**Background**
A small machine builder makes sheet loaders to order for job shops with one laser cutter. There, two people or a crane lay each sheet on the laser's table. The builder wants a servo-driven loader with a swinging arm, and an exchange cart with two decks beside it. It expects to sell 60 a year.

**Goals**
- Load sheets of 3000 x 1500 mm and up to 500 kg, in steel, stainless steel and aluminium.
- Carry a sheet from the stack to the laser's table, whose centre lies 4.3 m to the side and whose top is 900 mm above the floor. The sheet keeps its heading, and lands within 5 mm.
- Finish a full cycle, out and back, in 50 s.
- Take oily steel sheets of up to 4 mm off the stack one at a time.
- Carry a 2,000 kg stack of steel sheets on each deck, and exchange the decks in 30 s.

**Constraints**
- Loss of power or air, or a press of the stop button, must not drop the sheet or the arm.
- Supply: 400 V three-phase, with 3.5 kW installed, and shop air at 6 bar.
- Loader, cart and two 3 mm steel sheets together weigh no more than 2,585 kg, the figure used for freight and floor loading.
- It is bolted to a concrete floor inside the laser's safety fence, among cutting dust. The fence's gate switch and outside stop buttons must connect to it.
- Electrical equipment to EN 60204-1.
- Works cost of at most 30,000 euros. Each order is for a single machine, so no tooling should need a large series to pay for it.

**Design reasoning**

**What the sheet does to the machine**

I estimate 200 kg for frame and pedestal, 310 kg for the arm with its drive and 170 kg for the carriage. With a 500 kg sheet, 1,180 kg rises and falls: 11.6 kN. With the arm straight ahead, sheet and frame hang 2.67 m from the rails and give 18.3 kN m. The arm, counted at mid-length, makes it about 23 kN m. This moment sizes column, rails and pivot. About the middle of the base it is 25 kN m, and with the arm at 45 degrees it pulls a corner anchor with about 13 kN. Beyond the gussets, this bends the 19 mm base plate to about 110 MPa.

**Reaching 4.3 m without a dead point**

The sheet must keep its heading. A second servo at the tip could turn the frame back, but costs a motor, a reducer and a drive. A tie rod parallel to the arm does it with no control, which serves the cost aim.

A 2,150 mm arm swinging 90 degrees each way would also span 4.3 m. But the rod's levers point sideways, so rod and levers would then fall in line and lose control of the frame. I choose 2,420 mm and 63 degrees: 2 x 2420 x sin 63 = 4,312 mm. The levers are 465 mm long and lean back by 5 degrees. The rod's effective lever is then 246 mm at one end and 174 mm at the other. Without the lean, the rod would strike the 355 mm tip bearing housing when the swing buffer is fully squeezed.

**The swing drive sits at the tip**

A motor at the pivot would load the tie rod less. But the hub fills most of the 469 mm between the carriage's brackets, while the tip needs a housing anyway. So the servo stands there and turns the arm against the frame. The price is weight at the tip and a loaded rod.

A 1 kW servo drives a 153:1 reducer and a 17:68 gear pair, 612:1 in all. At 2,000 rpm this gives 19.6 degrees/s. The reducer's 412 N m becomes about 1,600 N m at the arm. The swinging inertia is about 5,000 kg m2, or 5,800 with the motor's rotor, so full speed takes 1.2 s. The energy is then about 340 J, and each end buffer takes 450 J.

At the 3,200 N m peak the rod carries 3200 / 0.174 = 18 kN. Its 50.8 x 4.76 mm tube would buckle at about 62 kN.

**Arm and pivot**

The arm is a welded S355 box, 250 x 450 mm, with 4.76 mm sides and bottom and a 6.35 mm top. At the cable slot near its root, 18.7 kN m gives about 24 MPa. Sheet and frame bend it by about 0.7 mm at the tip.

Its hub turns on two taper roller bearings, 325 mm between their middles, on a 100 mm pin. The tilting moment of 20 kN m puts 62 kN on each.

**Lifting on two chains**

The cups must reach from the low deck, 431 mm above the floor, to well above the table. The stroke of 710 mm takes them from 424 to 1,134 mm.

A ball screw would hang everything on one nut. Two 16B chains of 60 kN carry 5.8 kN each, and either could hold the whole load. A counterweight would allow a smaller motor, but would add to a mass that is already close to the limit.

The sprocket's radius is 61 mm, so the load needs 11.6 x 61 = 710 N m; the gearbox gives 900. A 1.5 kW servo through 140:1 lifts at 91 mm/s. Its 16 N m brake holds 16 x 140 / 0.061 = 37 kN.

Two size 45 rails carry six long blocks. The worst block takes about 24 kN with the arm straight ahead. With the arm at 45 degrees, front and side load together make about 33 kN, against a rating of 94.5 kN.

**Gripping, and taking one sheet only**

Magnets cannot lift aluminium, so I use fifteen 150 mm suction cups. Each seals on 142 mm and holds 1,270 N at 0.8 bar of vacuum: 19 kN in all, against 4.9 kN. The two frame beams are sealed, and each stores 6.9 litres of vacuum for its own circuit of seven or eight cups. The circuits alternate across the frame, so that the sheet stays level if one fails.

The front row hangs on two cranks, and two air cylinders raise it by 23 mm with about 950 N. Bending a 4 mm sheet that far over the next two rows takes about 510 N, and its own weight adds 250 N.

**Two decks on one track**

Side-by-side decks would need two tracks. Here the low deck passes under the high one: its stack pins end at 537 mm and the high deck's frame starts at 665 mm. One chain a side pulls the low deck by its upper run and the high deck by its lower run, so one 0.75 kW gearmotor exchanges them. At 157 mm/s the 3,686 mm takes 23.5 s.

On both decks the stack lies on bearers, which it bends to about 40 MPa. With the deck's own weight, half a 2,000 kg stack bends a 76.2 x 127 x 3 mm side tube to about 95 MPa on the high deck, where the span is longer. A wheel there carries about 5.5 kN, against 12. The track's tubes have walls of 4.76 mm, as rails and stop posts stand on them.

**Sixty a year, cut and welded**

Castings would need patterns that 60 machines a year hardly repay. Column, carriage, arm, pedestal and decks are therefore cut plate and sawn tube, welded, with turned rings at the arm's bearings. Mild steel S235 serves most of them; S355 goes mainly into the arm's outer plates and hub, the tie rod and the chain anchors, 42CrMo4 into the lift and pivot shafts and the swing gears.

Welding distorts, so the seats that align carriage, arm and frame are finished afterwards: rail grooves, block seats, pivot bores, hub seats and tip bearing faces. These stand as pads, steps or bores that a tool can reach.

**Bought parts, leads and hoses**

Servos, reducers, bearings, rails, chains, cups, valves and all electrical units are bought. The arm's leads and air hose run through the column into an energy chain of radius 100 mm, ten times the thickest lead. They cross over the pivot and run inside the arm. Vacuum hoses pass down through the hollow tip bearing.

The stop button removes drive torque and the brakes' supply, so the brakes close. Check valves keep the vacuum.

**Assembly and service**

The finished column receives rails and blocks, then the head's three shafts from above, then gearbox and carriage. The chains are anchored, and nuts share the load between them. The arm goes between its brackets and the pin drops in. Tip bearing, pedestal, gear and drive follow. Jack screws set the gear backlash to 0.05 mm before the drive shelf is dowelled. Frame, cabinet, leads and cart come last.

Draw screws tension the lift chains and jack screws the cart's. Grease nipples serve the blocks, tip bearing and gear.

**Check against the brief**

The model that follows still lacks the carriage's safety catch, which holds up its release.

- Sheet size and 500 kg: met. The lift needs 11.6 kN and gives 14.4 kN.
- Table 4.3 m away, 900 mm high: met, at 4,312 mm. The thickest 500 kg sheet, 41 mm of aluminium, passes about 190 mm above it.
- Heading and 5 mm placing: to be tested. Gear backlash alone gives 0.9 mm at the tip; rod ends and bearings add to it. Play in the rod lets arm and sheet turn together about the pivot and moves the sheet's farthest corner about 22 times as far (3900 / 174), so it has to be worked out before release.
- 50 s cycle: to be tested. Motion from the lowest stack takes about 36 s, which leaves 14 s for gripping, peeling and release.
- Single sheets up to 4 mm: to be tested. The force suffices for bending, but oil adhesion is unknown.
- 2,000 kg stacks and 30 s exchange: met, at 95 MPa against S235's 235, and 23.5 s plus short ramps.
- No drop: missed if the lift's shaft, gearbox or brake breaks. Otherwise the brakes hold. How long the vacuum lasts is to be tested.
- 3.5 kW installed: just met by nameplate, with 3.25 kW of motors and a 0.24 kW supply. Their losses come on top if all run at full load, so the control must keep the cart still while lift and swing both run. Air at 6 bar: enough for the cylinders; the ejectors' vacuum on it is to be tested.
- 2,585 kg: missed until the safety catch's weight is known. I estimate 2,562 kg without it, which leaves 23 kg for it; if it needs more, steel must come out of column or cart. Cover plates on the high deck would add 92 kg, walls of 4.76 mm in the decks' tubes 95 kg and a 25.4 mm base plate 45 kg: 2,794 kg in all, about 8% over.
- Fence connection: met, by a connector on the cabinet. EN 60204-1: to be tested.
- Concrete floor: not shown. The buyer must state its strength, and the M20 anchors be checked for 13 kN in it. Cutting dust: bellows cover the rails, and the cabinet has a door seal and filters; how well they keep it out is to be tested.
- Works cost: not costed, so the 30,000 euros aren't shown; every piece has yet to be priced. The tie rod, the single cart drive and the welded structure serve it.

Weak spots: one vacuum circuit alone holds 8.9 kN, but its worst cup has little to spare, so the control then sets the sheet down. That cup's load, with the jolt of a stop, is still to be worked out. Both lift chains depend on one shaft, gearbox and brake. If one of these breaks, 1,180 kg can fall on someone under the arm, so a spring-closed safety catch between carriage and column must shut at every stop and whenever the fence's gate opens, and arrest and hold that load without them; its size has to be worked out, and so has its place, as rails and chains fill the gap behind the carriage. The cart's shaft and chains are bare and rely on the fence.

design.py (build123d, millimetres) builds the pieces and their assembly, and ends with product, the parts list, where each made piece names the folder of its shop programs. Its other words: bodies: what moves as one, the first standing still; joins: how the copies of a body hold; joints: a tree, each at 0 in the pose drawn; stops: copies that meet at the end of a range; loops: pins that close a linkage; couples: gears, screws, belts and cables; springs: their two ends; cables: drawn only; order: each copy with the way it comes from, and how far; show: about six seconds of the product at work; stands: false if it is held, hung or bolted down; mounted: what a wall, door or bench holds; slings: cloth or cord fast to two bodies; yearly: how many are made in a year; spec: the ratings, loads, sizes and flows of such a product; drives: what moves each axis; tools: tool points with their payload. Part 1 of 6:

FILE: design.py
"""Servo swing-arm sheet loader for 3000 x 1500 sheets of up to 500 kg, with its two-deck exchange cart.

A carriage runs up a column on two chains. The arm swings on the carriage, and a tie rod makes a parallelogram with it,
so that the vacuum frame keeps its heading. The swing servo stands in the tip housing and turns the arm against the frame.
"""
import math
from functools import cache

from build123d import *


# ---- Stock plate
T2, T3, T5, T6, T10, T13, T16, T19, T25, T76 = 2.28, 3.04, 4.76, 6.35, 9.53, 12.7, 15.88, 19.05, 25.4, 76.2
THIN_WALL = 3  # of the lighter box sections
CLEAR = {4: 4.5, 5: 5.5, 6: 6.6, 8: 9, 10: 11, 12: 13.5, 14: 15.5, 16: 17.5}  # ISO 273 clearance holes
CLINCH_HOLE = 6.4  # for a self-clinching nut M5
PITCH = {4: 0.7, 5: 0.8, 6: 1, 8: 1.25, 10: 1.5, 12: 1.75, 14: 2, 16: 2, 20: 2.5}
CAP_HEAD = {4: (7, 3), 5: (8.5, 4), 6: (10, 5), 8: (13, 6), 10: (16, 8), 12: (18, 10), 14: (21, 12), 16: (24, 14), 20: (30, 17)}  # ISO 4762 head, key
WASHER = 2.5  # ISO 7089 M12
STUD = {10: 16, 12: 18, 16: 22, 20: 27}  # an ISO 7379 shoulder screw's thread length
CUT = Mode.SUBTRACT
X, Y, Z = Vector(1, 0, 0), Vector(0, 1, 0), Vector(0, 0, 1)

# ---- Axes
LIFT_DOWN, LIFT_UP, OVERRUN = -645, 85, 10  # at the buffers; the limit switches trip 10 before them, which leaves a stroke of 710
SWING_Y, REACH, SWING = -400, 2420, 63  # pivot ahead of the column's centre; pivot to tip; angle from straight ahead
SWING_OVERRUN = 1  # from the working positions to the buffers, which give 4.7 degrees more; the limit switches trip half way
LEVER, LEVER_TURN = 465, 5  # both short sides of the parallelogram; they lean back so that the tie rod clears the tip bearing up to 69 degrees
LEVER_AT = (LEVER * math.cos(math.radians(LEVER_TURN)), LEVER * math.sin(math.radians(LEVER_TURN)))
TIP_X, TIP_Y = REACH * math.sin(math.radians(SWING)), SWING_Y - REACH * math.cos(math.radians(SWING))

# ---- Base and column
BASE, BASE_T, ANCHOR_AT, ANCHOR_HOLE = 1000, T19, 440, 22  # M20 floor anchors
COLUMN_X, COLUMN_FRONT, COLUMN_BACK, COLUMN_TOP = 200, -175, 165, 2757
INSIDE_X = COLUMN_X - T10
WEB_Y, WEB_TOP = -134, 2500  # the wall that carries the rails
GUSSET_TOP, SIDE_GUSSET, END_GUSSET = 525, 240, 290
SILL_Z, GUARD_FRONT = 505, -250
GUARD_SCREW_Y, GUARD_SCREWS = -190, [554 + 570 * k for k in range(4)]
HAND_HOLE, HAND_SCREWS = (38, 1287), 158
DUCT_Z, MOTOR_LEAD = 1430, (75, 2290)  # cable ways through the column
TRUNK = [(-21, 8), (-7, 10), (7, 7), (21, 10)]  # lane and diameter: multicore, swing servo, its encoder, air
LIFT_LEADS, SWITCH_LEADS, CHAIN_LEADS, MOTOR_LEADS = [(35, 10), (47, 7)], [(-36, 4), (-44, 4)], [(-60, 4), (-52, 4)], [(10, 10), (-10, 7)]
ENTRY, TRUNK_SCREW, DUCT_SCREW, MOTOR_LEAD_SCREW, HOSE_SCREW = 8, 49, 78, 35, 22  # cable entry plates
AIR_UNIT_AT, AIR_SCREWS, AIR_PORTS, AIR_OUTLET, AIR_SWITCH = (-90, 660), [(-45, 48), (45, 48)], 45, 75, (48, 100)  # on the column's back, under the cabinet
HOSE_AT = (TRUNK[-1][0], AIR_UNIT_AT[1])
CAP_SCREWS = [-140, 125]
STRIP_SCREWS = [-150, 0, 150]
BELLOWS_W, LOWER_PLEAT, UPPER_PLEAT, FABRIC, STRIP = 374, (28, 20), (20, 24), 1, 20  # a pleat's pitch and depth
CABINET_BARS, CABINET_SCREWS, BAR_DEEP, BAR_HIGH, DUCT = [860, 1790], [-190, 220], 38.1, 50.8, (152.4, 76.2)

# ---- Lift: size 45 rails, two 16B roller chains
RAIL_X, RAIL_MID, RAIL_LONG, RAIL_PITCH, RAIL_W, RAIL_HIGH, RAIL_SINK = 130, 1508, 1440, 105, 45, 38, 17
RAIL_HOLES = [RAIL_PITCH * (k - 6.5) for k in range(14)]
PAD_W, PAD_LONG, RAIL_PAD, RAIL_GROOVE = 63.5, RAIL_LONG / 2 + 5, 20, RAIL_W + 0.15  # two pads a rail, ground as one on the welded column; the groove's flanks take the arm's side moment
RAIL_SEAT = WEB_Y - RAIL_PAD
BLOCK_W, BLOCK_HIGH, BLOCK_HOLES, BLOCK_Z, BLOCK_PORT, BLOCK_DOWEL = 86, 70, (60, 80), [1541, 1821, 2035], 75, 12
CHAIN_X, LIFT_PITCH, LIFT_ROLLER, LIFT_TOOTH = 66, 25.4, 15.88, 16.2
DRIVE_TEETH, IDLER_TEETH, RETURN_TEETH = 15, 13, 19
DRIVE_R, IDLER_R, RETURN_R = (LIFT_PITCH / 2 / math.sin(math.pi / n) for n in (DRIVE_TEETH, IDLER_TEETH, RETURN_TEETH))
RETURN_AT = (-95, 708)
CHAIN_Y = RETURN_AT[0] - RETURN_R
DRIVE_AT, IDLERS_AT = (40, 2620), [(CHAIN_Y + IDLER_R, 2590), (RETURN_AT[0] + RETURN_R + IDLER_R, 2455)]
DRIVE_BODY, DRIVE_FLANGE, DRIVE_SCREWS = 100, 145, 124
IDLER_BODY, IDLER_FLANGE, IDLER_SCREWS = 72, 100, 86
IDLER_BEARING_W, IDLER_FLOOR = 25, -36  # sealed spherical roller bearings 22206
COLLAR = CHAIN_X - LIFT_TOOTH / 2
DRIVE_BEARING_X, IDLER_BEARING_X, SPROCKET_KEY_X, IDLER_KEY_X, GEARBOX_KEY_X, DRIVE_HUB = 150, 134, 95, 79, 292, 75
GEARBOX_X, GEARBOX_W, LIFT_RATIO = 222, 140, 140
GEARBOX_SCREWS, TORQUE_AT, TORQUE_BUSH = [(y, z) for y in (112, 144) for z in (2515, 2735)], (135, 2300), (16, 36, 20)  # the gearbox rides on the shaft, and an arm with a rubber bush takes its torque
INPUT_OFFSET, INPUT_DROP, BOSS_D, BOSS_LONG = 110, 167, 31.75, 25
TAKE_UP_SCREWS, TAKE_UP, DRAW_SCREW_X = [578, 823], (4, 20), 21  # the take-up slides 4 up and 20 down; two screws draw it down, to 1 kN in each chain
BUFFER_Y, BUFFER_D, BUFFER_H, BUFFER_PAIR = -202, 30, 30, 34
BUFFER_FOOT, BUFFER_FOOT_SCREWS = (32, 110), [(x, z) for x in (-20, 20) for z in (52, 92)]
ANCHOR_POST_X, ANCHOR_POST_Z, ANCHOR_POST_BACK, YOKE_X, YOKE_Y = 41.5, (2000, 2225), WEB_Y - 11, 85, 25
ANCHOR_PINS, ANCHOR_LONG, CHAIN_PIN, INNER_LINK = [(CHAIN_Y, 1427), (CHAIN_Y, 2368)], 180, 8.28, 25.4  # the chain's two ends; 16B-1 to ISO 606
RETURN_BAR_Z, RETURN_BAR_SCREWS = (1415, 1475), [(x, 1445) for x in (-30, 0, 30)]
SWITCH_X, SWITCH_Z, CHAIN_SWITCH_Z = -ANCHOR_POST_X, [ANCHOR_POST_Z[0] + LIFT_DOWN + OVERRUN, ANCHOR_POST_Z[1] + LIFT_UP - OVERRUN], 2450  # the left post is the limit switches' flag
CARRIER_Y, CARRIER_R, CARRIER_END, CARRIER_LOOP, CARRIER_TOP, CARRIER_H, CARRIER_W = -95, 100, 1370, 1320, 1990, 22, 66  # energy chain; its radius is ten diameters of the thickest lead
CARRIER_BACK, CARRIER_WAY = CARRIER_Y + CARRIER_R + CARRIER_H / 2, (883, 1289)  # its fixed run lies inside the column, and its loop passes through the wall
CARRIER_EARS, CARRIER_SCREWS = [(-41, 1960), (41, 1960)], [(-42, 1410), (42, 1410)]
MOTOR_FRAME, MOTOR_SCREWS, MOTOR_LONG = 130, 145, 197  # 130 mm servo flange

# ---- Carriage and pivot
BLOCK_SEAT, SEAT_Z, SHOULDERS = 4, (1455, 2121), [BLOCK_W / 2 - RAIL_X + 0.5, RAIL_X - BLOCK_W / 2]  # cut on the welded carriage; the right shoulder is the blocks' datum
CARRIAGE_BACK = RAIL_SEAT - BLOCK_HIGH + BLOCK_SEAT
CARRIAGE_FACE = CARRIAGE_BACK - T25
CARRIAGE_X, CARRIAGE_Z = 187, (1415, 2163)
LOWER_BRACKET, UPPER_BRACKET, BRACKET_NOSE, BRACKET_X = 1528, 2022, 85, 150
RIB_X, RIB_DEEP = 70, 50
STOP_LUGS = [1430, 2150 - T19]
LEAD_HOLE_Z = 2098
COVER_TOP, COVER_SCREWS_Y = 2142, [-265, -350]
COVER = [(-COLUMN_X, -252), (-COLUMN_X, -505), (-95, -590), (95, -590), (COLUMN_X, -505), (COLUMN_X, -252)]
SWING_STOP, SWING_STOP_D, SWING_BUFFER, STRIKER_Y = (143, 1715), 82.55, (80, 40), 84  # for the 340 J of the loaded arm at full speed
HUB_D, HUB_Z, HUB_SEAT, HUB_SEAT_DEEP = 177.8, (1585, 1970), 150, 46
PIVOT_D, PIVOT_HEAD, TAPER_W, PIVOT_SCREWS = 100, 115, 32, 64  # taper roller bearings 32020
TAPER_BACKS = (HUB_Z[0] + HUB_SEAT_DEEP, HUB_Z[1] - HUB_SEAT_DEEP)

# ---- Arm and tip housing, along the arm from the pivot
ARM_Y, ARM_BOTTOM, ARM_TOP, ARM_ROOT = 125, 1560, 2010, 100
ARM_INSIDE = ARM_Y - T5
DIAPHRAGMS, LEAD_IN = [600, 1100, 1600], 160
HOOD_Y, HOOD_FOOT, HOOD_BACK, HOOD_TOP = 200, 2215, 2065, 2080
HOOD = [(2630, ARM_BOTTOM), (2630, 1642), (2475, HOOD_TOP), (HOOD_BACK, HOOD_TOP)]
HOOD_INSIDE, HOOD_SCREW_Z, HOOD_SCREW_Y = HOOD_Y - T6, 1622, 150
HOOD_LEAN = math.atan2(HOOD_FOOT - HOOD_BACK, ARM_TOP - ARM_BOTTOM)
RING_D, RING_Z, RING_SCREWS, RING_SPIGOT = 355, 1505, 325, 250
RING_TOP, RING_SEAT = ARM_BOTTOM + 1.5, RING_D + 5  # this seat and the ledges are welded in from one jig, and ground on the arm square to its hub
SLEW_Z, SLEW_BORE, SLEW_D, SLEW_W, SLEW_INNER, SLEW_OUTER = 1507, 160, 295, 35, 184, 270  # crossed roller bearing
MODULE, GEAR_TEETH, PINION_TEETH, BACKLASH, SWING_RATIO = 4, 68, 17, 0.12, 153
GEAR_Z, GEAR_W, GEAR_SEAT = 1585, 40, 1610
PINION_X = REACH - MODULE * (GEAR_TEETH + PINION_TEETH) / 2
PINION_NECK, PINION_FLANGE, PINION_FLANGE_Z, PINION_SCREWS, PINION_PILOT = 56, 116, (81, 93), 96, 40  # the reducer's output flange; the hob runs out in the neck
SHELF_Z, SHELF_X, SHELF_DOWEL_X, REDUCER_SPIGOT, REDUCER_SCREWS, REDUCER_H = 1655, (2215, 2396), 2300, 135, 154, 150
LEDGE_W, LEDGE_H, LEDGE_SEAT, LEDGE_LUG, LEDGE_SCREWS = 31.75, 50.8, 32, 16, [2235, 2365]
SHELF_TOP, LEDGE_Y = SHELF_Z + T19, HOOD_INSIDE - LEDGE_W / 2
EJECTOR_AT, EJECTOR_SCREWS, MANIFOLD_X, MANIFOLD_SCREWS = (2280, 135), 112, 2355, 132
FLAG_R, SWITCH_TURN, GEAR_NIPPLE = 115, SWING + 4, (2329, 101)  # a screw's head on the gear trips the swing's limit switches
FLAG_HEAD, FLAG_GAP = 6, 1.5  # the switches are set to this gap over the head, and locked
ROD_Z, ROD_D, ROD_WALL, ROD_SHANK, ROD_SHANK_D = 1506, 50.8, T5, 200, 31.75  # it buckles at 62 kN; the drive's peak gives 18
ROD_EYE, ROD_PIN, BALL_W = 60, 25, 20  # rod ends ISO 12240-4, series E
ROD_SPACER, ROD_PIN_LONG = 12, 55  # the spacers keep the lock nuts' corners off bracket and lever

# ---- Pedestal and vacuum frame, from the tip axis
DISC_Z, NECK_D, RIB_FOOT, RIB_HEAD = 1472, 190.5, 255, 165
BEAM_X, BEAM_W, BEAM_H, BEAM_TOP, BEAM_ENDS = 240, 50.8, 76.2, 1335, (-1200, 1310)
BEAM_BOTTOM, BEAM_Z = BEAM_TOP - BEAM_H, BEAM_TOP - BEAM_H / 2
LUG_Y, LUG_X = 250, BEAM_W / 2 + T19 / 2
BAR, BAR_LONG, STEM_OFFSET, POST_X = 38.1, 1100, 65, BEAM_W / 2 + T13 / 2
CUP_X, CUP_ROWS, PEEL_ROW = [-500, 0, 500], [1300, 600, -270, -780], -1260
PORT_Y, MAIN_PORT = [1170, 690, -150, -690, -1030], 100  # the beams are the two vacuum reservoirs
SHEET, CUP_Z, CUP_D = (1500, 3000), 1059, 150
CUP_H, BELLOWS_CUP_H, CUP_THREAD = 41, 60, 14
BAR_Z, PEEL_BAR_Z, HOLDER_BACK, BUSH_FLANGE = BEAM_BOTTOM - BAR, 1157, 9.525, 3
FLOAT, PEEL_FLOAT, STEM_TOP, PEEL_STEM_TOP, STEM_D, STEM_BORE = 40, 15, 1292, 1250, 19.05, 9
SPRING_D, SPRING_WIRE = 24, 1.8
SPRING_FITTED, PEEL_SPRING_FITTED = BAR_Z - BUSH_FLANGE - CUP_Z - CUP_H, PEEL_BAR_Z - BUSH_FLANGE - CUP_Z - BELLOWS_CUP_H
HANGER, HANGER_TOP, CRANK, CRANK_GAP = 44.45, BEAM_Z + 20, 85, 80 - 2 * T10  # the crank's pivot lies 85 behind the hanger's pin
CYLINDER_Z, CYLINDER_LONG, CYLINDER_PORT, PEEL_STROKE = 1380, 330, 138, 25
CRANK_ARMS = [math.hypot(y, CYLINDER_Z - BEAM_Z) for y in (CRANK, CYLINDER_LONG - CRANK)]  # from the pivot to the cylinder's two pins
CRANK_ANGLES = [math.degrees(math.acos((CRANK_ARMS[0] ** 2 + CRANK_ARMS[1] ** 2 - pins**2) / (2 * math.prod(CRANK_ARMS)))) for pins in (CYLINDER_LONG, CYLINDER_LONG - PEEL_STROKE)]
PEEL = round(CRANK_ANGLES[0] - CRANK_ANGLES[1], 1)
CONTACT_AT = (50, CUP_ROWS[2], 1290)  # the switch that tells when the cups are on the stack

# ---- Cabinet: 600 wide, on the column's back
CABINET_X, CABINET_W, CABINET_DEEP, CABINET_Z = 38, 600, 310, (800, 1988)
PANEL_Y, PANEL_FACE = T2 + 15, T2 + 15 + T3
DOOR_SCREWS, HINGES_Z, DOOR_LIP, DOOR_OPEN, DOOR_EARTH_Z = [(-285, 1050), (-285, 1740)], [950, 1840], 20, 120, 1030
DRIVES_Z, DRIVE_TABS = 1690, 190
SERVO_DRIVES_X, INVERTER_X, FILTER_X, RESISTOR_X = [-150, -40], 55, 130, 228
DIN_Z, DIN_X, DIN_LONG, DIN_SCREWS = [1000, 1230], -40, 400, 380
PLC_X, SAFETY_X, SUPPLY_X, RELAYS_X, BREAKER_X, CONTACTORS_X, TERMINALS_X = -140, -30, 35, 105, -150, [-80, -25], 75
FAN_AT, VENT_AT, VENT, VENT_HOLE, VENT_SCREWS = (200, 1015), (0, 1850), 150, 118, 132
SCREEN_AT, STOP_AT, ISOLATOR_AT = (0, 1560), (-120, 1360), (150, 1120)
TOWER_AT, GATE_AT, MAINS_AT, GLANDS_X = (-238, 135), (205, 1240), (-150, 160), [40, 85, 130, 175, AIR_UNIT_AT[0] + AIR_SWITCH[0] - CABINET_X]
DOOR_FRAME, SEAL_W, SEAL_H, SEAL_GAP = 28, 8, 4.5, 3  # the shut door squeezes its foam seal by a third

# ---- Cart, from its centre line
CART_X, TRACK_Y, TRACK_HALF, TRACK_TUBE, TRACK_X = 2130, 333, 3732, 127, 788.5  # the deck in front stands centred under the cups
TRACK_TOP, TRACK_RAIL, TRACK_RAIL_LONG = T13 + TRACK_TUBE, 19.05, 3350
TIES, FEET, CHEEK_FROM, CHEEK_H = [-3520, -1200, 1200, 3520], [-3250, -1700, 0, 1700, 3250], 3565, 265
CHEEK_END, CHEEK_SLOPE = TRACK_HALF + T6, 44
DECK_TRAVEL, DECK_LONG, TUBE_W, TUBE_H, DECK_Z, UPPER_Z = 3686, 3050, 76.2, 127, 279, 665
LOWER_X, LOWER_GAUGE, UPPER_GAUGE = 775, 738, 839
UPPER_X = UPPER_GAUGE + TUBE_W / 2
WHEEL_Y, WHEEL_D, FORK_GAP, BUMPER_Y, CART_BUFFER = 1425, 100, 40, 1490, 30
WHEEL_Z = TRACK_TOP + TRACK_RAIL + WHEEL_D / 2
POST_Y, POST_GAUGE, POST_BUFFER_Z, POST_SWITCH_Z = DECK_TRAVEL / 2 + BUMPER_Y + T6 + CART_BUFFER, 748, 228, 182
BEARER_W, BEARER_H, BEARER_TOP, BEARERS = 50.8, 101.6, DECK_Z + TUBE_H + 25.4, [-1200, -600, 0, 600, 1200]
PINS = [(-748, -1225 + 805 * k) for k in range(4)] + [(-550 + 495 * k, -1501) for k in range(3)]
SHAFT_Y, IDLER_Y, SHAFT_Z, SHAFT_D, SHAFT_LONG, CART_CHAIN_X = 3640, -3590, 205, 30, 1820, LOWER_X + T6 + T13 / 2
CART_PITCH, CART_TEETH, CART_RATIO = 15.875, 17, 40  # 10B chain
CART_R = CART_PITCH / 2 / math.sin(math.pi / CART_TEETH)
CART_GEARBOX_X, CART_GEARBOX_SCREWS, CART_KEYS = 56, 95, [-CART_CHAIN_X + 10, CART_CHAIN_X - 10]

# ---- Features, used inside a BuildPart
def slab(corners, thick, plane=Plane.XY, mode=Mode.ADD):
    """An outline of (x, y) or (x, y, radius) corners, extruded from the plane."""
    with BuildSketch() as outline:
        with BuildLine():
            Polyline(*[c[:2] for c in corners], close=True)
        make_face()
        for x, y, radius in (c for c in corners if len(c) == 3):
            fillet(outline.vertices().sort_by_distance((x, y, 0))[0], radius)
    extrude(plane * outline.sketch, thick, dir=plane.z_dir, mode=mode)


def oblong(x0, x1, y0, y1, radius=0):
    return [(x, y, radius) if radius else (x, y) for x, y in ((x0, y0), (x1, y0), (x1, y1), (x0, y1))]


def block(x0, x1, y0, y1, z0, z1, mode=Mode.ADD):
    with Locations(((x0 + x1) / 2, (y0 + y1) / 2, (z0 + z1) / 2)):
        Box(x1 - x0, y1 - y0, z1 - z0, mode=mode)


def rounds(d, z0, z1, points=((0, 0),), plane=Plane.XY, mode=Mode.ADD):
    with Locations(*[Location(plane) * Pos(x, y, (z0 + z1) / 2) for x, y in points]):
        Cylinder(d / 2, abs(z1 - z0), mode=mode)


def holes(d, z0, z1, points=((0, 0),), plane=Plane.XY):
    rounds(d, z0, z1, points, plane, CUT)


def blind(d, deep, places, fine=None):
    """Tapped holes that end in the drill's point; each place's z points out of the face."""
    pitch = fine or PITCH[d]
    core, floor = d - pitch, -deep - 4 * pitch
    for place in places:
        holes(d, -deep, 0, plane=Plane(place))
        holes(core, floor, -deep, plane=Plane(place))
        with Locations(place * Pos(0, 0, floor - 0.15 * core)):
            Cone(0, core / 2, 0.3 * core, mode=CUT)


def slots(long, wide, z0, z1, points, turn=0, plane=Plane.XY, mode=CUT):
    with BuildSketch() as outline:
        with Locations(*points):
            SlotOverall(long, wide, rotation=turn)
    extrude(plane.offset(z0) * outline.sketch, z1 - z0, mode=mode)


def hexagon(across, z0, z1, mode=Mode.ADD):
    with BuildSketch() as outline:
        RegularPolygon(across / 2, 6, major_radius=False)
    extrude(Plane.XY.offset(z0) * outline.sketch, z1 - z0, mode=mode)


def turned(*profiles, mode=Mode.ADD):
    """Revolves about z: the outside as (diameter, z) from the bottom up, then the bore likewise, if there is one."""
    outside, bore = profiles[0], profiles[1] if len(profiles) > 1 else [(0, profiles[0][0][1]), (0, profiles[0][-1][1])]
    with BuildSketch() as section:
        with BuildLine():
            Polyline(*[(d / 2, z) for d, z in outside + bore[::-1]], close=True)
        make_face()
    revolve(Plane.XZ * section.sketch, Axis.Z, mode=mode)


def stepped(*steps, edge=1):
    """A shaft's outside from (diameter, z0, z1) steps, with a lead-in wherever a step stands above its neighbour."""
    line = []
    for k, (d, z0, z1) in enumerate(steps):
        line += [(d - 2 * edge, z0), (d, z0 + edge)] if k == 0 or steps[k - 1][0] < d - 2 * edge else [(d, z0)]
        line += [(d, z1 - edge), (d - 2 * edge, z1)] if k == len(steps) - 1 or steps[k + 1][0] < d - 2 * edge else [(d, z1)]
    return line


def relief(d, z0, z1):
    """A DIN 76 groove where a thread meets its shoulder."""
    turned([(2 * d, z0), (2 * d, z1)], [(d, z0), (d, z1)], mode=CUT)


def box_tube(w, h, wall, long, mitred=False):
    """Rectangular hollow section along z, centred; mitred ends leave it longest at +x."""
    slab(oblong(-w / 2, w / 2, -h / 2, h / 2, 2 * wall), long, Plane.XY.offset(-long / 2))
    slab(oblong(wall - w / 2, w / 2 - wall, wall - h / 2, h / 2 - wall, wall), long, Plane.XY.offset(-long / 2), CUT)
    for end in (-1, 1) if mitred else ():
        slab([(w, end * (long + w) / 2), (-w, end * (long - 3 * w) / 2), (-w, end * (long + w) / 2)], 2 * h, Plane.XZ.offset(-h), CUT)


def beside(line, by):
    """The line moved to its left, with mitred corners."""
    ways = [(Vector(b) - Vector(a)).normalized() for a, b in zip(line, line[1:])]
    lefts = [Z.cross(w) for w in ways[:1] + ways + ways[-1:]]
    return [tuple(Vector(p) + (a + b) * by / (1 + a.dot(b)))[:2] for p, a, b in zip(line, lefts, lefts[1:])]


def folded(line, thick, radius, z0, z1):
    """Sheet that lies to the left of a line which turns left at each bend."""
    bent = lambda points, r: [points[0], *[(*p, r) for p in points[1:-1]], points[-1]]
    slab(bent(line, radius + thick) + bent(beside(line, thick), radius)[::-1], z1 - z0, Plane.XY.offset(z0))


def circle(d, count, start=0, centre=(0, 0)):
    return [(centre[0] + d / 2 * math.cos(a), centre[1] + d / 2 * math.sin(a)) for a in (math.radians(start + 360 * k / count) for k in range(count))]


def grid(dx, dy, centre=(0, 0)):
    return [(centre[0] + i * dx / 2, centre[1] + j * dy / 2) for i in (-1, 1) for j in (-1, 1)]


def spur_teeth(teeth, z0, z1, root_radius):
    """Cuts the gaps of a 20 degree involute gear; a tooth points along +x."""
    pitch_r, angle = MODULE * teeth / 2, math.radians(20)
    base, root, tip = pitch_r * math.cos(angle), pitch_r - 1.25 * MODULE, pitch_r + MODULE + 0.5
    involute = lambda r: math.tan(math.acos(base / r)) - math.acos(base / r)
    half = lambda r: (math.pi * MODULE / 2 + BACKLASH) / 2 / pitch_r - involute(pitch_r) + involute(max(r, base))
    point = lambda r, side: (r * math.cos(half(r)), side * r * math.sin(half(r)))
    start = max(base, root)
    with BuildSketch() as gap:
        with BuildLine():
            for side in (-1, 1):
                Spline(*[point(start + (tip - start) * (k / 5) ** 1.5, side) for k in range(6)])
                if root < base:
                    Line(point(root, side), point(base, side))
            ThreePointArc(point(root, -1), (root, 0), point(root, 1))
            Line(point(tip, -1), point(tip, 1))
        make_face()
        fillet(gap.vertices().sort_by(Axis.X)[:2], root_radius)
    extrude([(Plane.XY.offset(z0) * Rot(0, 0, 360 * (k + 0.5) / teeth)) * gap.face() for k in range(teeth)], z1 - z0, dir=Z, mode=CUT)


def sprocket_teeth(teeth, pitch, roller, wide):
    """An ISO 606 toothed disc about z; a roller's seat points along +x."""
    r = pitch / 2 / math.sin(math.pi / teeth)
    rounds(2 * r + 0.6 * roller, -wide / 2, wide / 2)
    holes(1.01 * roller, -wide / 2, wide / 2, circle(2 * r, teeth))
    with BuildSketch() as flanks:
        with PolarLocations(r, teeth):
            Polygon((-0.25 * roller, -0.44 * roller), (0.4 * roller, -0.8 * roller), (0.4 * roller, 0.8 * roller), (-0.25 * roller, 0.44 * roller), align=None)
    extrude(flanks.sketch, wide / 2, both=True, mode=CUT)


def chain_runs(wheels):
    """The straight runs of a loop round wheels (x, y, radius): a negative radius is passed clockwise."""
    runs = []
    for (x0, y0, r0), (x1, y1, r1) in zip(wheels, wheels[1:] + wheels[:1]):
        way = math.atan2(y1 - y0, x1 - x0) - math.asin((r1 - r0) / math.hypot(x1 - x0, y1 - y0))
        right = Vector(math.sin(way), -math.cos(way))
        runs.append((Vector(x0, y0) + right * r0, Vector(x1, y1) + right * r1))
    return runs


def chain_wraps(wheels):
    """For each wheel: the angle at which the chain runs on, and the angle that it wraps."""
    runs, wraps = chain_runs(wheels), []
    for (x, y, r), before, after in zip(wheels, runs[-1:] + runs, runs):
        on, off = (math.degrees(math.atan2(p.Y - y, p.X - x)) for p in (before[1], after[0]))
        wraps.append((on, (off - on) % 360 if r > 0 else -((on - off) % 360)))
    return wraps


def chain_side(wheels, by):
    grown = [(x, y, r + by) for x, y, r in wheels]
    with BuildSketch() as side:
        with BuildLine():
            for (x, y, r), (on, wrap), run in zip(grown, chain_wraps(grown), chain_runs(grown)):
                ThreePointArc(*[circle(2 * abs(r), 1, on + wrap * k / 2, (x, y))[0] for k in range(3)])
                Line(*run)
        make_face()
    return side.sketch


def roller_chain(wheels, pitch, roller, gap, wide, high, joints, every=1):
    """Straight-sided roller chain in place, with a roller at each of joints: its link plates are drawn as two bands that stand still."""
    for z in (gap / 2, -wide / 2):
        extrude(Plane.XY.offset(z) * chain_side(wheels, high / 2), (wide - gap) / 2, dir=Z)
        extrude(Plane.XY.offset(z) * chain_side(wheels, -high / 2), (wide - gap) / 2, dir=Z, mode=CUT)
    rollers = []
    for (x, y, r), (on, wrap), (a, b) in zip(wheels, chain_wraps(wheels), chain_runs(wheels)):
        step = math.copysign(2 * math.degrees(math.asin(pitch / 2 / abs(r))), r)
        rollers += [circle(2 * abs(r), 1, step * k, (x, y))[0] for k in range(-40, 40) if 0 <= (step * k - on) / wrap <= 1]
        count = round((b - a).length / pitch)
        rollers += [tuple(a + (b - a) * k / count)[:2] for k in range(2, count - 1, every)]
    rounds(roller, -gap / 2, gap / 2, joints + [p for p in rollers if all(math.dist(p, q) > 0.9 * pitch for q in joints)])

# ---- Places
def facing(way, x=0, y=0, z=0, x_dir=None):
    """A place whose z axis points along way."""
    way = Vector(way)
    return Location(Plane((x, y, z), x_dir=x_dir or (Y if abs(way.X) > 0.9 else X), z_dir=way))


def across_x(x):
    """A plate drawn in (y, z), from x to +x."""
    return Location(Plane.YZ.offset(x))


def across_y(y):
    """A plate drawn in (x, z), from y to -y."""
    return Location(Plane.XZ.offset(-y))


def on(place, points, z=0):
    return [place * Pos(x, y, z) for x, y in points]


def on_washers(piece):
    return [place * Pos(0, 0, WASHER) for place in AT[piece]]


AT = {}  # each piece's copies, filled in beside its function
SIDES = (-1, 1)
FLIP = Rot(180, 0, 0)
PIVOT = Pos(0, SWING_Y, 0)
ARM = PIVOT * Rot(0, 0, SWING - 90)
ARM_WAY, ARM_LEFT = X.rotate(Axis.Z, SWING - 90), Y.rotate(Axis.Z, SWING - 90)
TIP = Pos(TIP_X, TIP_Y, 0)
ARM_TIP = ARM * Pos(REACH, 0, 0)
TIE_ROD = Pos(*LEVER_AT, ROD_Z) * ARM
CABINET = Pos(CABINET_X, COLUMN_BACK + BAR_DEEP, 0)
TRACK = Pos(CART_X, TRACK_Y, 0)
LOWER, UPPER = TRACK * Pos(0, -DECK_TRAVEL / 2, 0), TRACK * Pos(0, DECK_TRAVEL / 2, 0)

# ---- Standard parts
@cache
def make_cap_screw(d, long):
    head, key = CAP_HEAD[d]
    with BuildPart() as screw:
        turned([(0.8 * d, -long), (d, 0.1 * d - long), (d, 0), (head, 0), (head, 0.9 * d), (head - 0.2 * d, d)])
        hexagon(key, 0.45 * d, d, CUT)
    return screw.part


@cache
def make_button_screw(d, long):
    head, high, key = {5: (9.5, 2.75, 3), 6: (10.5, 3.3, 4)}[d]
    with BuildPart() as screw:
        rounds(head, 0, high)
        fillet(screw.edges().sort_by(Axis.Z)[-1], 0.75 * high)
        rounds(d, -long, 0)
        hexagon(key, 0.35 * high, high, CUT)
    return screw.part


@cache
def make_nut(d, across, high):
    with BuildPart() as nut:
        hexagon(across, 0, high)
        holes(d, 0, high)
    return nut.part


@cache
def make_lock_nut(d, across, high, top):
    with BuildPart() as nut:
        hexagon(across, 0, high)
        turned([(0.94 * across, high), (0.8 * across, top)])
        holes(d, 0, top)
    return nut.part


@cache
def make_ring(bore, outside, high):
    with BuildPart() as ring:
        rounds(outside, 0, high)
        holes(bore, 0, high)
    return ring.part


@cache
def make_key(wide, high, long):
    """DIN 6885 A, along z; it stands on x = 0."""
    with BuildPart() as key:
        slots(long, wide, 0, high, [(0, 0)], 90, Plane.YZ, Mode.ADD)
    return key.part


@cache
def make_bearing_ring(bore, outside, wide, inner):
    """One ring of a sealed bearing; the inner one carries the balls or rollers and the seals."""
    middle, ball = (bore + outside) / 2, 0.28 * (outside - bore)
    low, high = middle - 0.6 * ball, middle + 0.6 * ball
    race = lambda play: [(high - play, wide / 2 - 0.3 * ball), (high + 0.4 * ball - play, wide / 2), (high - play, wide / 2 + 0.3 * ball)]
    with BuildPart() as ring:
        if inner:
            turned([(low, 0), (low, 1), (high - 0.1, 1), *race(0.1), (high - 0.1, wide - 1), (low, wide - 1), (low, wide)], [(bore + 2, 0), (bore, 1), (bore, wide - 1), (bore + 2, wide)])
        else:
            turned([(outside - 2, 0), (outside, 1), (outside, wide - 1), (outside - 2, wide)], [(high, 0), *race(0), (high, wide)])
    return ring.part


@cache
def make_buffer(d, high, thread=8):
    with BuildPart() as buffer:
        rounds(d, 0, high)
        fillet(buffer.edges().sort_by(Axis.Z)[-1], 3)
        rounds(thread, -1.5 * thread, 0)
    return buffer.part


@cache
def make_dowel(d, long):
    """ISO 2338."""
    with BuildPart() as dowel:
        turned(stepped((d, 0, long), edge=d / 10))
    return dowel.part


@cache
def make_proximity_switch(d, across, nose):
    with BuildPart() as switch:
        rounds(d, -25, nose)
        hexagon(across, 0, 4)
        rounds(9, -35, -25)
    return switch.part


def make_cable_entry(screw, wide, leads):
    """A split plate whose rubber inserts grip each lead."""
    with BuildPart() as plate:
        slab(oblong(-screw - 7, screw + 7, -wide / 2, wide / 2, 4), ENTRY)
        holes(CLEAR[5], 0, ENTRY, [(-screw, 0), (screw, 0)])
        for x, d in leads:
            holes(d + 0.2, 0, ENTRY, [(x, 0)])
    return plate.part


@cache
def make_shoulder_screw(d, long, thread, head=None):
    """ISO 7379, unless a lower head is given."""
    head = head or 0.7 * d
    with BuildPart() as screw:
        turned([(thread, -long - STUD[thread]), (thread, -long), (d - 0.05, -long), (d - 0.05, 0), (1.5 * d, 0), (1.5 * d, head)])
        hexagon(d // 2, head - 0.4 * d, head, CUT)
    return screw.part


@cache
def make_servo_stator():
    """130 mm flange: spigot 110, four holes on 145. Brake and encoder lie at the back, both plugs at +y."""
    half, corner = MOTOR_FRAME / 2, 42
    with BuildPart() as motor:
        slab(oblong(-half, half, -half, half, 8), 12, Plane.XY.offset(-12))
        rounds(110, 0, 5)
        slab(oblong(-half, half, -half, half, 8), MOTOR_LONG - 12, Plane.XY.offset(-MOTOR_LONG))
        for x, y in grid(2 * corner + 30, 2 * corner + 30):
            slab(oblong(x - 15, x + 15, y - 15, y + 15, 6), MOTOR_LONG - 12, Plane.XY.offset(-MOTOR_LONG), CUT)
        rounds(88, -MOTOR_LONG - 40, -MOTOR_LONG)
        rounds(30, -half - 22, -half, [(0, -130)], Plane.XZ)
        rounds(22, -half - 22, -half, [(0, -178)], Plane.XZ)
        holes(CLEAR[8], -12, 0, circle(MOTOR_SCREWS, 4, 45))
        holes(81, -130, -20)
        holes(22.1, -MOTOR_LONG - 25, 5)
    return motor.part


@cache
def make_servo_rotor():
    with BuildPart() as rotor:
        turned([(22, -MOTOR_LONG - 24), (22, -125), (80, -125), (80, -25), (22, -25), (22, 55)])
        slots(32, 8, 7, 14, [(0, 36)], 90, Plane.YZ, Mode.ADD)
    return rotor.part


def motor_flange(place):
    """A gearbox's seat for the 130 mm servo; the place's z points into the gearbox."""
    plane = Plane(place)
    slab(oblong(-MOTOR_FRAME / 2, MOTOR_FRAME / 2, -MOTOR_FRAME / 2, MOTOR_FRAME / 2, 8), 15, plane)
    holes(110.04, 0, 6, plane=plane)
    holes(58.1, 19.95, 32.05, plane=plane)
    holes(8, 0, 15, circle(MOTOR_SCREWS, 4, 45), plane)


@cache
def make_gearbox_input(long):
    """The keyed sleeve that takes the servo's shaft, with the first stage behind it."""
    with BuildPart() as sleeve:
        rounds(48, 12, long)
        rounds(58, 20, 32)  # its bearing
        rounds(20, long, long + 10)
        holes(22.02, 12, 58)
        block(0, 14.3, -4, 4, 12, 58, CUT)
    return sleeve.part


@cache
def make_idler_sprocket(teeth, pitch, roller, wide):
    with BuildPart() as sprocket:
        sprocket_teeth(teeth, pitch, roller, wide)
        rounds(52, -7, 7)
        holes(30.1, -9, 9)
    return sprocket.part


@cache
def make_keyed_sprocket(teeth, pitch, roller, wide, hub, long, bore, key, key_top, set_screw=True):
    """Its keyway lies in line with a roller's seat."""
    with BuildPart() as sprocket:
        sprocket_teeth(teeth, pitch, roller, wide)
        rounds(hub, -wide / 2, long - wide / 2)
        holes(bore, -wide, long)
        block(0, key_top, -key / 2, key / 2, -wide, long, CUT)
        if set_screw:
            holes(8, bore / 2, hub, [(0, long / 2)], Plane.YZ)
    return sprocket.part


@cache
def make_set_screw(d, long):
    with BuildPart() as screw:
        rounds(d, -long, 0)
        hexagon(d / 2, -d / 2, 0, CUT)
    return screw.part


@cache
def make_hexagon_bolt(d, across, high, long):
    with BuildPart() as bolt:
        hexagon(across, 0, high)
        rounds(d, -long, 0)
    return bolt.part

# ---- Column
def make_base_plate():
    with BuildPart() as plate:
        slab(oblong(-BASE / 2, BASE / 2, -BASE / 2, BASE / 2, 10), BASE_T)
        slab(oblong(-160, 160, -90, 125, 40), BASE_T, mode=CUT)  # grout hole
        holes(ANCHOR_HOLE, 0, BASE_T, grid(2 * ANCHOR_AT, 2 * ANCHOR_AT) + circle(2 * ANCHOR_AT, 4))
        holes(20, 0, BASE_T, grid(2 * ANCHOR_AT, 640))  # M20 levelling screws
    return plate.part


AT["Base plate"] = [Pos()]


def column_side():
    slab(oblong(COLUMN_FRONT, COLUMN_BACK, BASE_T, COLUMN_TOP), T10)
    holes(DRIVE_BODY + 0.4, 0, T10, [DRIVE_AT])
    holes(IDLER_BODY + 0.4, 0, T10, IDLERS_AT)
    holes(8, 0, T10, circle(DRIVE_SCREWS, 4, 45, DRIVE_AT))
    holes(6, 0, T10, [p for centre in IDLERS_AT for p in circle(IDLER_SCREWS, 4, 45, centre)])
    blind(5, 10, [facing(Y, y, COLUMN_TOP, T10 / 2) for y in CAP_SCREWS])


def make_left_column_side():
    with BuildPart() as plate:
        column_side()
        holes(135, 0, T10, [HAND_HOLE])
        holes(5, 0, T10, circle(HAND_SCREWS, 4, 45, HAND_HOLE))
    return plate.part


AT["Left column side"] = [across_x(-COLUMN_X)]


def make_right_column_side():
    with BuildPart() as plate:
        column_side()
        block(DRIVE_AT[0] - 24, DRIVE_AT[0] + 24, DRIVE_AT[1], COLUMN_TOP, 0, T10, CUT)  # the drive shaft drops in here
        holes(50, 0, T10, [MOTOR_LEAD])
        holes(BOSS_D + 0.25, 0, T10, [TORQUE_AT])
        holes(5, 0, T10, circle(2 * MOTOR_LEAD_SCREW, 2, 90, MOTOR_LEAD))
    return plate.part


AT["Right column side"] = [across_x(INSIDE_X)]
BUFFER_BLOCKS = [(STOP_LUGS[0] + LIFT_DOWN - BUFFER_H, 1), (STOP_LUGS[1] + T19 + LIFT_UP + BUFFER_H, -1)]  # face, and the way it looks
BUFFER_SCREWS = [(side * RAIL_X + x, face - way * z) for face, way in BUFFER_BLOCKS for side in SIDES for x, z in BUFFER_FOOT_SCREWS]
CHAIN_SWITCHES = [(side * CHAIN_X, CHAIN_SWITCH_Z) for side in SIDES]


def make_column_front():
    with BuildPart() as plate:
        slab(oblong(-INSIDE_X, INSIDE_X, BASE_T, WEB_TOP), T13)
        slab(oblong(-86, 86, RETURN_AT[1] - 112, RETURN_AT[1] + 95, 10), T13, mode=CUT)
        slab(oblong(-95, 95, RETURN_AT[1] - 16, RETURN_AT[1] + 16, 4), T13, mode=CUT)
        slab(oblong(-CARRIER_W / 2 - 5, CARRIER_W / 2 + 5, *CARRIER_WAY, 10), T13, mode=CUT)
        holes(12, 0, T13, [(0, z) for z in TAKE_UP_SCREWS] + [(SWITCH_X, z) for z in SWITCH_Z] + BUFFER_SCREWS)
        holes(18, 0, T13, CHAIN_SWITCHES)
    return plate.part


AT["Column front"] = [across_y(WEB_Y + T13)]


def make_column_back():
    with BuildPart() as plate:
        slab(oblong(-INSIDE_X, INSIDE_X, BASE_T, COLUMN_TOP), T6)
        slots(140, 60, 0, T6, [(0, DUCT_Z)])
        holes(20, 0, T6, [HOSE_AT])
        holes(5, 0, T6, circle(2 * HOSE_SCREW, 2, 90, HOSE_AT) + [(AIR_UNIT_AT[0] + x, AIR_UNIT_AT[1] + z) for x, z in AIR_SCREWS])
    return plate.part


AT["Column back"] = [across_y(COLUMN_BACK)]


def make_energy_chain_bar():
    top, notch = CARRIER_SCREWS[0][1] + 10, CARRIER_W / 2 - 1
    with BuildPart() as bar:
        slab(oblong(-INSIDE_X, INSIDE_X, CARRIER_END - 20, top), T6)
        slab(oblong(-notch, notch, CARRIER_END + 15, top + 10, 5), T6, mode=CUT)
        holes(CLEAR[5], 0, T6, CARRIER_SCREWS)
    return bar.part


AT["Energy chain bar"] = [across_y(CARRIER_BACK + T6)]


def make_rail_pad():
    with BuildPart() as pad:
        block(-PAD_W / 2, PAD_W / 2, 0, PAD_LONG, 0, T25)
        block(-RAIL_GROOVE / 2, RAIL_GROOVE / 2, 0, PAD_LONG, RAIL_PAD, T25, CUT)
        holes(12, 0, RAIL_PAD, [(0, z) for z in RAIL_HOLES if z > 0])
    return pad.part


AT["Rail pad"] = [across_y(WEB_Y) * Pos(side * RAIL_X, RAIL_MID) * Rot(0, 0, turn) for side in SIDES for turn in (180, 0)]


def make_side_gusset():
    with BuildPart() as gusset:
        slab([(0, 0), (SIDE_GUSSET, 0), (SIDE_GUSSET, 15), (48, GUSSET_TOP - BASE_T), (0, GUSSET_TOP - BASE_T)], T13)
        holes(110, 0, T13, [(97, 88)])
    return gusset.part


AT["Side gusset"] = [facing(Y * -side, side * COLUMN_X, y + side * T13 / 2, BASE_T, X * side) for side in SIDES for y in (COLUMN_FRONT + T13 / 2, COLUMN_BACK - T13 / 2)]


def make_end_gusset():
    with BuildPart() as gusset:
        slab([(0, 0), (END_GUSSET, 0), (END_GUSSET, 15), (COLUMN_FRONT - GUARD_FRONT, SILL_Z - BASE_T), (0, SILL_Z - BASE_T)], T13)
        holes(110, 0, T13, [(110, 88)])
    return gusset.part


AT["End gusset"] = [facing(X * way, side * (COLUMN_X - T13 / 2) - way * T13 / 2, y, BASE_T, Y * way) for way, y in ((-1, COLUMN_FRONT), (1, COLUMN_BACK)) for side in SIDES]
DRAW_SCREWS = [(side * DRAW_SCREW_X, WEB_Y - T19 / 2) for side in SIDES]


def make_bellows_sill():
    with BuildPart() as sill:
        slab(oblong(-INSIDE_X, INSIDE_X, CARRIAGE_FACE, WEB_Y), T25)
        holes(CLEAR[8], 0, T25, DRAW_SCREWS)
        blind(5, 12, [facing(-Y, x, CARRIAGE_FACE, T25 - STRIP / 2) for x in STRIP_SCREWS])
    return sill.part


AT["Bellows sill"] = [Pos(0, 0, SILL_Z)]


def make_guard_lug():
    with BuildPart() as lug:
        slab([(-15, -20, 5), (COLUMN_FRONT - GUARD_SCREW_Y, -20), (COLUMN_FRONT - GUARD_SCREW_Y, 20), (-15, 20, 5)], T6)
        holes(5, 0, T6)
    return lug.part


AT["Guard lug"] = [across_x(side * (COLUMN_X - T3 - T6 / 2) - T6 / 2) * Pos(GUARD_SCREW_Y, z) for side in SIDES for z in GUARD_SCREWS]
BUSH_X = GEARBOX_X - T10 / 2 - TORQUE_BUSH[2] / 2
GEARBOX_BOSS = stepped((BOSS_D, -BOSS_LONG, 0))


def make_gearbox_boss():
    with BuildPart() as boss:
        turned(GEARBOX_BOSS)
        holes(16, -BOSS_LONG, 0)
    return boss.part


AT["Gearbox boss"] = [facing(X, BUSH_X, *TORQUE_AT)]


def make_cabinet_bar():
    with BuildPart() as bar:
        Box(BAR_DEEP, BAR_HIGH, 490)
        holes(10, -BAR_DEEP, BAR_DEEP, [(0, x) for x in CABINET_SCREWS], Plane.YZ)
    return bar.part


AT["Cabinet bar"] = [facing(X, 0, COLUMN_BACK + BAR_DEEP / 2, z) for z in CABINET_BARS]


def make_side_guard():
    with BuildPart() as guard:
        slab(oblong(GUARD_FRONT, COLUMN_FRONT - 1, SILL_Z + 1, COLUMN_TOP - 1, 2), T3)
        holes(CLEAR[5], 0, T3, [(GUARD_SCREW_Y, z) for z in GUARD_SCREWS])
    return guard.part


AT["Side guard"] = [across_x(-COLUMN_X), across_x(COLUMN_X - T3)]
AT["Guard screw"] = [facing(X * side, side * COLUMN_X, GUARD_SCREW_Y, z) for side in SIDES for z in GUARD_SCREWS]


def make_hand_hole_cover():
    with BuildPart() as cover:
        rounds(175, 0, T3)
        holes(CLEAR[5], 0, T3, circle(HAND_SCREWS, 4, 45))
    return cover.part


AT["Hand hole cover"] = [across_x(-COLUMN_X - T3) * Pos(*HAND_HOLE)]
AT["Hand hole screw"] = [facing(-X, -COLUMN_X - T3, y, z) for y, z in circle(HAND_SCREWS, 4, 45, HAND_HOLE)]
CAP_LIP = 2720
CAP_SCREW_X = COLUMN_X - T10 / 2
CAP_LINE = [(COLUMN_BACK, COLUMN_TOP + T3), (CARRIAGE_FACE, COLUMN_TOP + T3), (CARRIAGE_FACE, CAP_LIP)]


def make_column_cap():
    with BuildPart() as cap:
        folded(CAP_LINE, T3, T3, -COLUMN_X - 3, COLUMN_X + 3)
        for side in SIDES:
            block(GUARD_FRONT, CARRIAGE_FACE + 12, CAP_LIP, COLUMN_TOP + T3, side * (COLUMN_X + 1) - 5, side * (COLUMN_X + 1) + 5, CUT)
        holes(CLEAR[5], -COLUMN_TOP - T3, -COLUMN_TOP, [(y, side * CAP_SCREW_X) for y in CAP_SCREWS for side in SIDES], Plane.XZ)
        holes(CLINCH_HOLE, CARRIAGE_FACE, CARRIAGE_FACE + T3, [(CAP_LIP + STRIP / 2, x) for x in STRIP_SCREWS], Plane.YZ)
    return cap.part


AT["Column cap"] = [across_x(0)]
AT["Cap screw"] = [Pos(side * CAP_SCREW_X, y, COLUMN_TOP + T3) for side in SIDES for y in CAP_SCREWS]
BELLOWS_ENDS = [(SILL_Z + T25, CARRIAGE_Z[0]), (CARRIAGE_Z[1], CAP_LIP)]
STRIPS_Z = [z + way * STRIP / 2 for ends in BELLOWS_ENDS for z, way in zip(ends, SIDES)]


AT["Lower bellows"] = [across_x(0)]


def make_bellows(z0, z1, pleat, deep, splice):
    """splice: the pleat at which two lengths are joined by a flat band."""
    count = 2 * round((z1 - z0 - 4) / pleat)
    folds = [(CARRIAGE_FACE + deep * (k % 2 and (k // 2) - (splice or -9) not in (0, 1)), z0 + 2 + (z1 - z0 - 4) * k / count) for k in range(count + 1)]
    line = [(CARRIAGE_FACE, z0 - STRIP), *folds, (CARRIAGE_FACE, z1 + STRIP)]
    with BuildPart() as bellows:
        slab(line + [(y - FABRIC, z) for y, z in line[::-1]], BELLOWS_W, Plane.XY.offset(-BELLOWS_W / 2))
        holes(CLEAR[5], GUARD_FRONT, CARRIAGE_FACE, [(z, x) for z in (z0 - STRIP / 2, z1 + STRIP / 2) for x in STRIP_SCREWS], Plane.YZ)
    return bellows.part


AT["Upper bellows"] = [across_x(0)]


def make_bellows_strip():
    with BuildPart() as strip:
        slab(oblong(-BELLOWS_W / 2, BELLOWS_W / 2, -STRIP / 2, STRIP / 2, 2), T3)
        holes(CLEAR[5], 0, T3, [(x, 0) for x in STRIP_SCREWS])
    return strip.part


AT["Bellows strip"] = [across_y(CARRIAGE_FACE - FABRIC) * Pos(0, z) for z in STRIPS_Z]
AT["Strip screw"] = [facing(-Y, x, CARRIAGE_FACE - FABRIC - T3, z) for z in STRIPS_Z for x in STRIP_SCREWS]

# ---- Lift, behind the bellows
def rail_section(play):
    flank = RAIL_W / 2 + play
    half = [(flank - 1.5, -play), (flank, 1.5 - play), (flank, 17), (flank - 6, 22), (flank - 6, 26), (flank, 30.5), (flank, 36 + play), (RAIL_W / 2 - 2, RAIL_HIGH + play)]
    return half + [(-x, z) for x, z in half[::-1]]


def make_profile_rail():
    with BuildPart() as rail:
        slab(rail_section(0), RAIL_LONG, Plane.XZ.offset(-RAIL_LONG / 2))
        holes(14, 0, RAIL_HIGH, [(0, y) for y in RAIL_HOLES])
        holes(20, RAIL_HIGH - RAIL_SINK, RAIL_HIGH, [(0, y) for y in RAIL_HOLES])
    return rail.part


AT["Profile rail"] = [across_y(RAIL_SEAT) * Pos(side * RAIL_X, RAIL_MID) for side in SIDES]
AT["Rail screw"] = [facing(-Y, side * RAIL_X, RAIL_SEAT - RAIL_HIGH + RAIL_SINK, RAIL_MID + z) for side in SIDES for z in RAIL_HOLES]
BLOCKS = [(side * RAIL_X, z) for side in SIDES for z in BLOCK_Z]
BLOCK_SCREWS = [p for centre in BLOCKS for p in grid(*BLOCK_HOLES, centre)]
BLOCK_DOWELS = [p for centre in BLOCKS for p in circle(BLOCK_HOLES[1], 2, 90, centre)]  # reamed through plate and block once the carriage runs freely
BLOCK_WAYS = [1 if z < BLOCK_Z[-1] else -1 for _, z in BLOCKS]  # the end that has the grease port
BLOCK_PORTS = [(x, z + way * BLOCK_PORT) for (x, z), way in zip(BLOCKS, BLOCK_WAYS)]


def make_rail_block():
    with BuildPart() as runner:
        block(-BLOCK_W / 2, BLOCK_W / 2, -64.4, 64.4, 9.5, BLOCK_HIGH)
        block(1 - BLOCK_W / 2, BLOCK_W / 2 - 1, -85.5, 85.5, 9.5, BLOCK_HIGH - 5)  # end caps with wipers
        rounds(16, BLOCK_HIGH - 5, BLOCK_HIGH, [(0, BLOCK_PORT)])  # the top grease port, with its O-ring
        slab(rail_section(0.1), 200, Plane.XZ.offset(-100), CUT)
        holes(12, BLOCK_HIGH - 17, BLOCK_HIGH, grid(*BLOCK_HOLES))
        holes(10, BLOCK_HIGH - BLOCK_DOWEL - 3, BLOCK_HIGH, circle(BLOCK_HOLES[1], 2, 90))
        holes(4, RAIL_HIGH, BLOCK_HIGH, [(0, BLOCK_PORT)])
    return runner.part


AT["Rail block"] = [place * Rot(0, 0, 90 - 90 * way) for place, way in zip(on(across_y(RAIL_SEAT), BLOCKS), BLOCK_WAYS)]

def make_buffer_block():
    """An angle, drawn from the wall and the buffers' face; its long foot keeps the screws from being prised out."""
    (thick, long), reach = BUFFER_FOOT, WEB_Y - BUFFER_Y
    with BuildPart() as stop:
        slab([(0, 0), (reach + BUFFER_D / 2, 0), (reach + BUFFER_D / 2, 30, 5), (thick, 30, 10), (thick, long, 5), (0, long)], T76)
        holes(CLEAR[12], 0, thick, [(z, T76 / 2 + x) for x, z in BUFFER_FOOT_SCREWS], Plane.YZ)
        blind(8, 15, [facing(-Y, reach, 0, (T76 + way * BUFFER_PAIR) / 2) for way in SIDES])
    return stop.part


AT["Buffer block"] = [facing(X * way, side * RAIL_X - way * T76 / 2, WEB_Y, z, -Y) for z, way in BUFFER_BLOCKS for side in SIDES]
AT["Buffer block screw"] = [facing(-Y, x, WEB_Y - BUFFER_FOOT[0], z) for x, z in BUFFER_SCREWS]
AT["Lift buffer"] = [facing(Z * way, side * RAIL_X + half * BUFFER_PAIR / 2, BUFFER_Y, z) for z, way in BUFFER_BLOCKS for side in SIDES for half in SIDES]
AT["Chain switch"] = [facing(-Y, x, WEB_Y, z) for x, z in CHAIN_SWITCHES]  # each sees its chain while that is taut
AT["Lift limit switch"] = [facing(-Y, SWITCH_X, WEB_Y, z) for z in SWITCH_Z]
DRIVE_SHAFT = stepped((45.01, -DRIVE_BEARING_X - 19, -DRIVE_BEARING_X), (49.98, -DRIVE_BEARING_X, -COLLAR), (60, -COLLAR, COLLAR), (49.98, COLLAR, DRIVE_BEARING_X), (45.01, DRIVE_BEARING_X, DRIVE_BEARING_X + 19), (44.5, DRIVE_BEARING_X + 19, GEARBOX_X), (41.98, GEARBOX_X, GEARBOX_X + GEARBOX_W - 1), edge=0.5)
DRIVE_KEYWAYS = [(-SPROCKET_KEY_X, 70, 14, 19.5), (SPROCKET_KEY_X, 70, 14, 19.5), (GEARBOX_KEY_X, 110, 12, 16)]  # middle, length, width, floor
DRIVE_AXIS = facing(X, 0, *DRIVE_AT)


def keyed_shaft(line, keyways):
    turned(line)
    for z, long, wide, floor in keyways:
        slots(long, wide, floor, 30, [(0, z)], 90, Plane.YZ)


def make_drive_shaft():
    with BuildPart() as shaft:
        keyed_shaft(DRIVE_SHAFT, DRIVE_KEYWAYS)
        blind(12, 26, [Pos(0, 0, DRIVE_SHAFT[-1][1])])
    return shaft.part


AT["Drive shaft"] = [DRIVE_AXIS]


def both_ways(centre, x):
    """Two places on a cross shaft, each looking outward."""
    return [facing(X * side, side * x, *centre) for side in SIDES]


AT["Sprocket key"] = [DRIVE_AXIS * Pos(floor, 0, z) for z, _, _, floor in DRIVE_KEYWAYS[:2]]
AT["Gearbox key"] = [DRIVE_AXIS * Pos(DRIVE_KEYWAYS[2][3], 0, GEARBOX_KEY_X)]
AT["Drive sprocket"] = both_ways(DRIVE_AT, CHAIN_X)
AT["Sprocket set screw, thread lock"] = [place * facing(X, 40.5, 0, DRIVE_HUB / 2) for place in both_ways(DRIVE_AT, CHAIN_X)]
AT["Drive bearing inner"] = both_ways(DRIVE_AT, DRIVE_BEARING_X)
AT["Drive bearing outer"] = both_ways(DRIVE_AT, DRIVE_BEARING_X)
DRIVE_CARTRIDGE = stepped((DRIVE_BODY, DRIVE_BEARING_X - COLUMN_X - 2, 0), (DRIVE_FLANGE, 0, 12), (96, 12, 18))
DRIVE_CARTRIDGE_BORE = [(87, DRIVE_BEARING_X - COLUMN_X - 2), (85.02, DRIVE_BEARING_X - COLUMN_X - 1), (85.02, DRIVE_BEARING_X - COLUMN_X + 19.2), (76, DRIVE_BEARING_X - COLUMN_X + 19.2), (76, -20)]
END_BORE, THROUGH_BORE = DRIVE_CARTRIDGE_BORE + [(9, -20), (9, 6), (10, 6), (10, 18)], DRIVE_CARTRIDGE_BORE + [(47, -20), (47, 18)]


def drive_cartridge(bore):
    turned(DRIVE_CARTRIDGE, bore)
    holes(CLEAR[8], 0, 12, circle(DRIVE_SCREWS, 4, 45))


def make_end_cartridge():
    with BuildPart() as cartridge:
        drive_cartridge(END_BORE)
    return cartridge.part


AT["End cartridge"] = both_ways(DRIVE_AT, COLUMN_X)[:1]


def make_through_cartridge():
    with BuildPart() as cartridge:
        drive_cartridge(THROUGH_BORE)
    return cartridge.part


AT["Through cartridge"] = both_ways(DRIVE_AT, COLUMN_X)[1:]


def make_grease_nipple():
    with BuildPart() as nipple:
        turned([(10, -6), (10, 0), (6, 4), (5, 7), (6.5, 9), (4, 12)])
        hexagon(11, 0, 3.5)
    return nipple.part


AT["Grease nipple"] = [both_ways(DRIVE_AT, COLUMN_X + 18)[0]]  # the bearing behind it is fitted without its outer seal
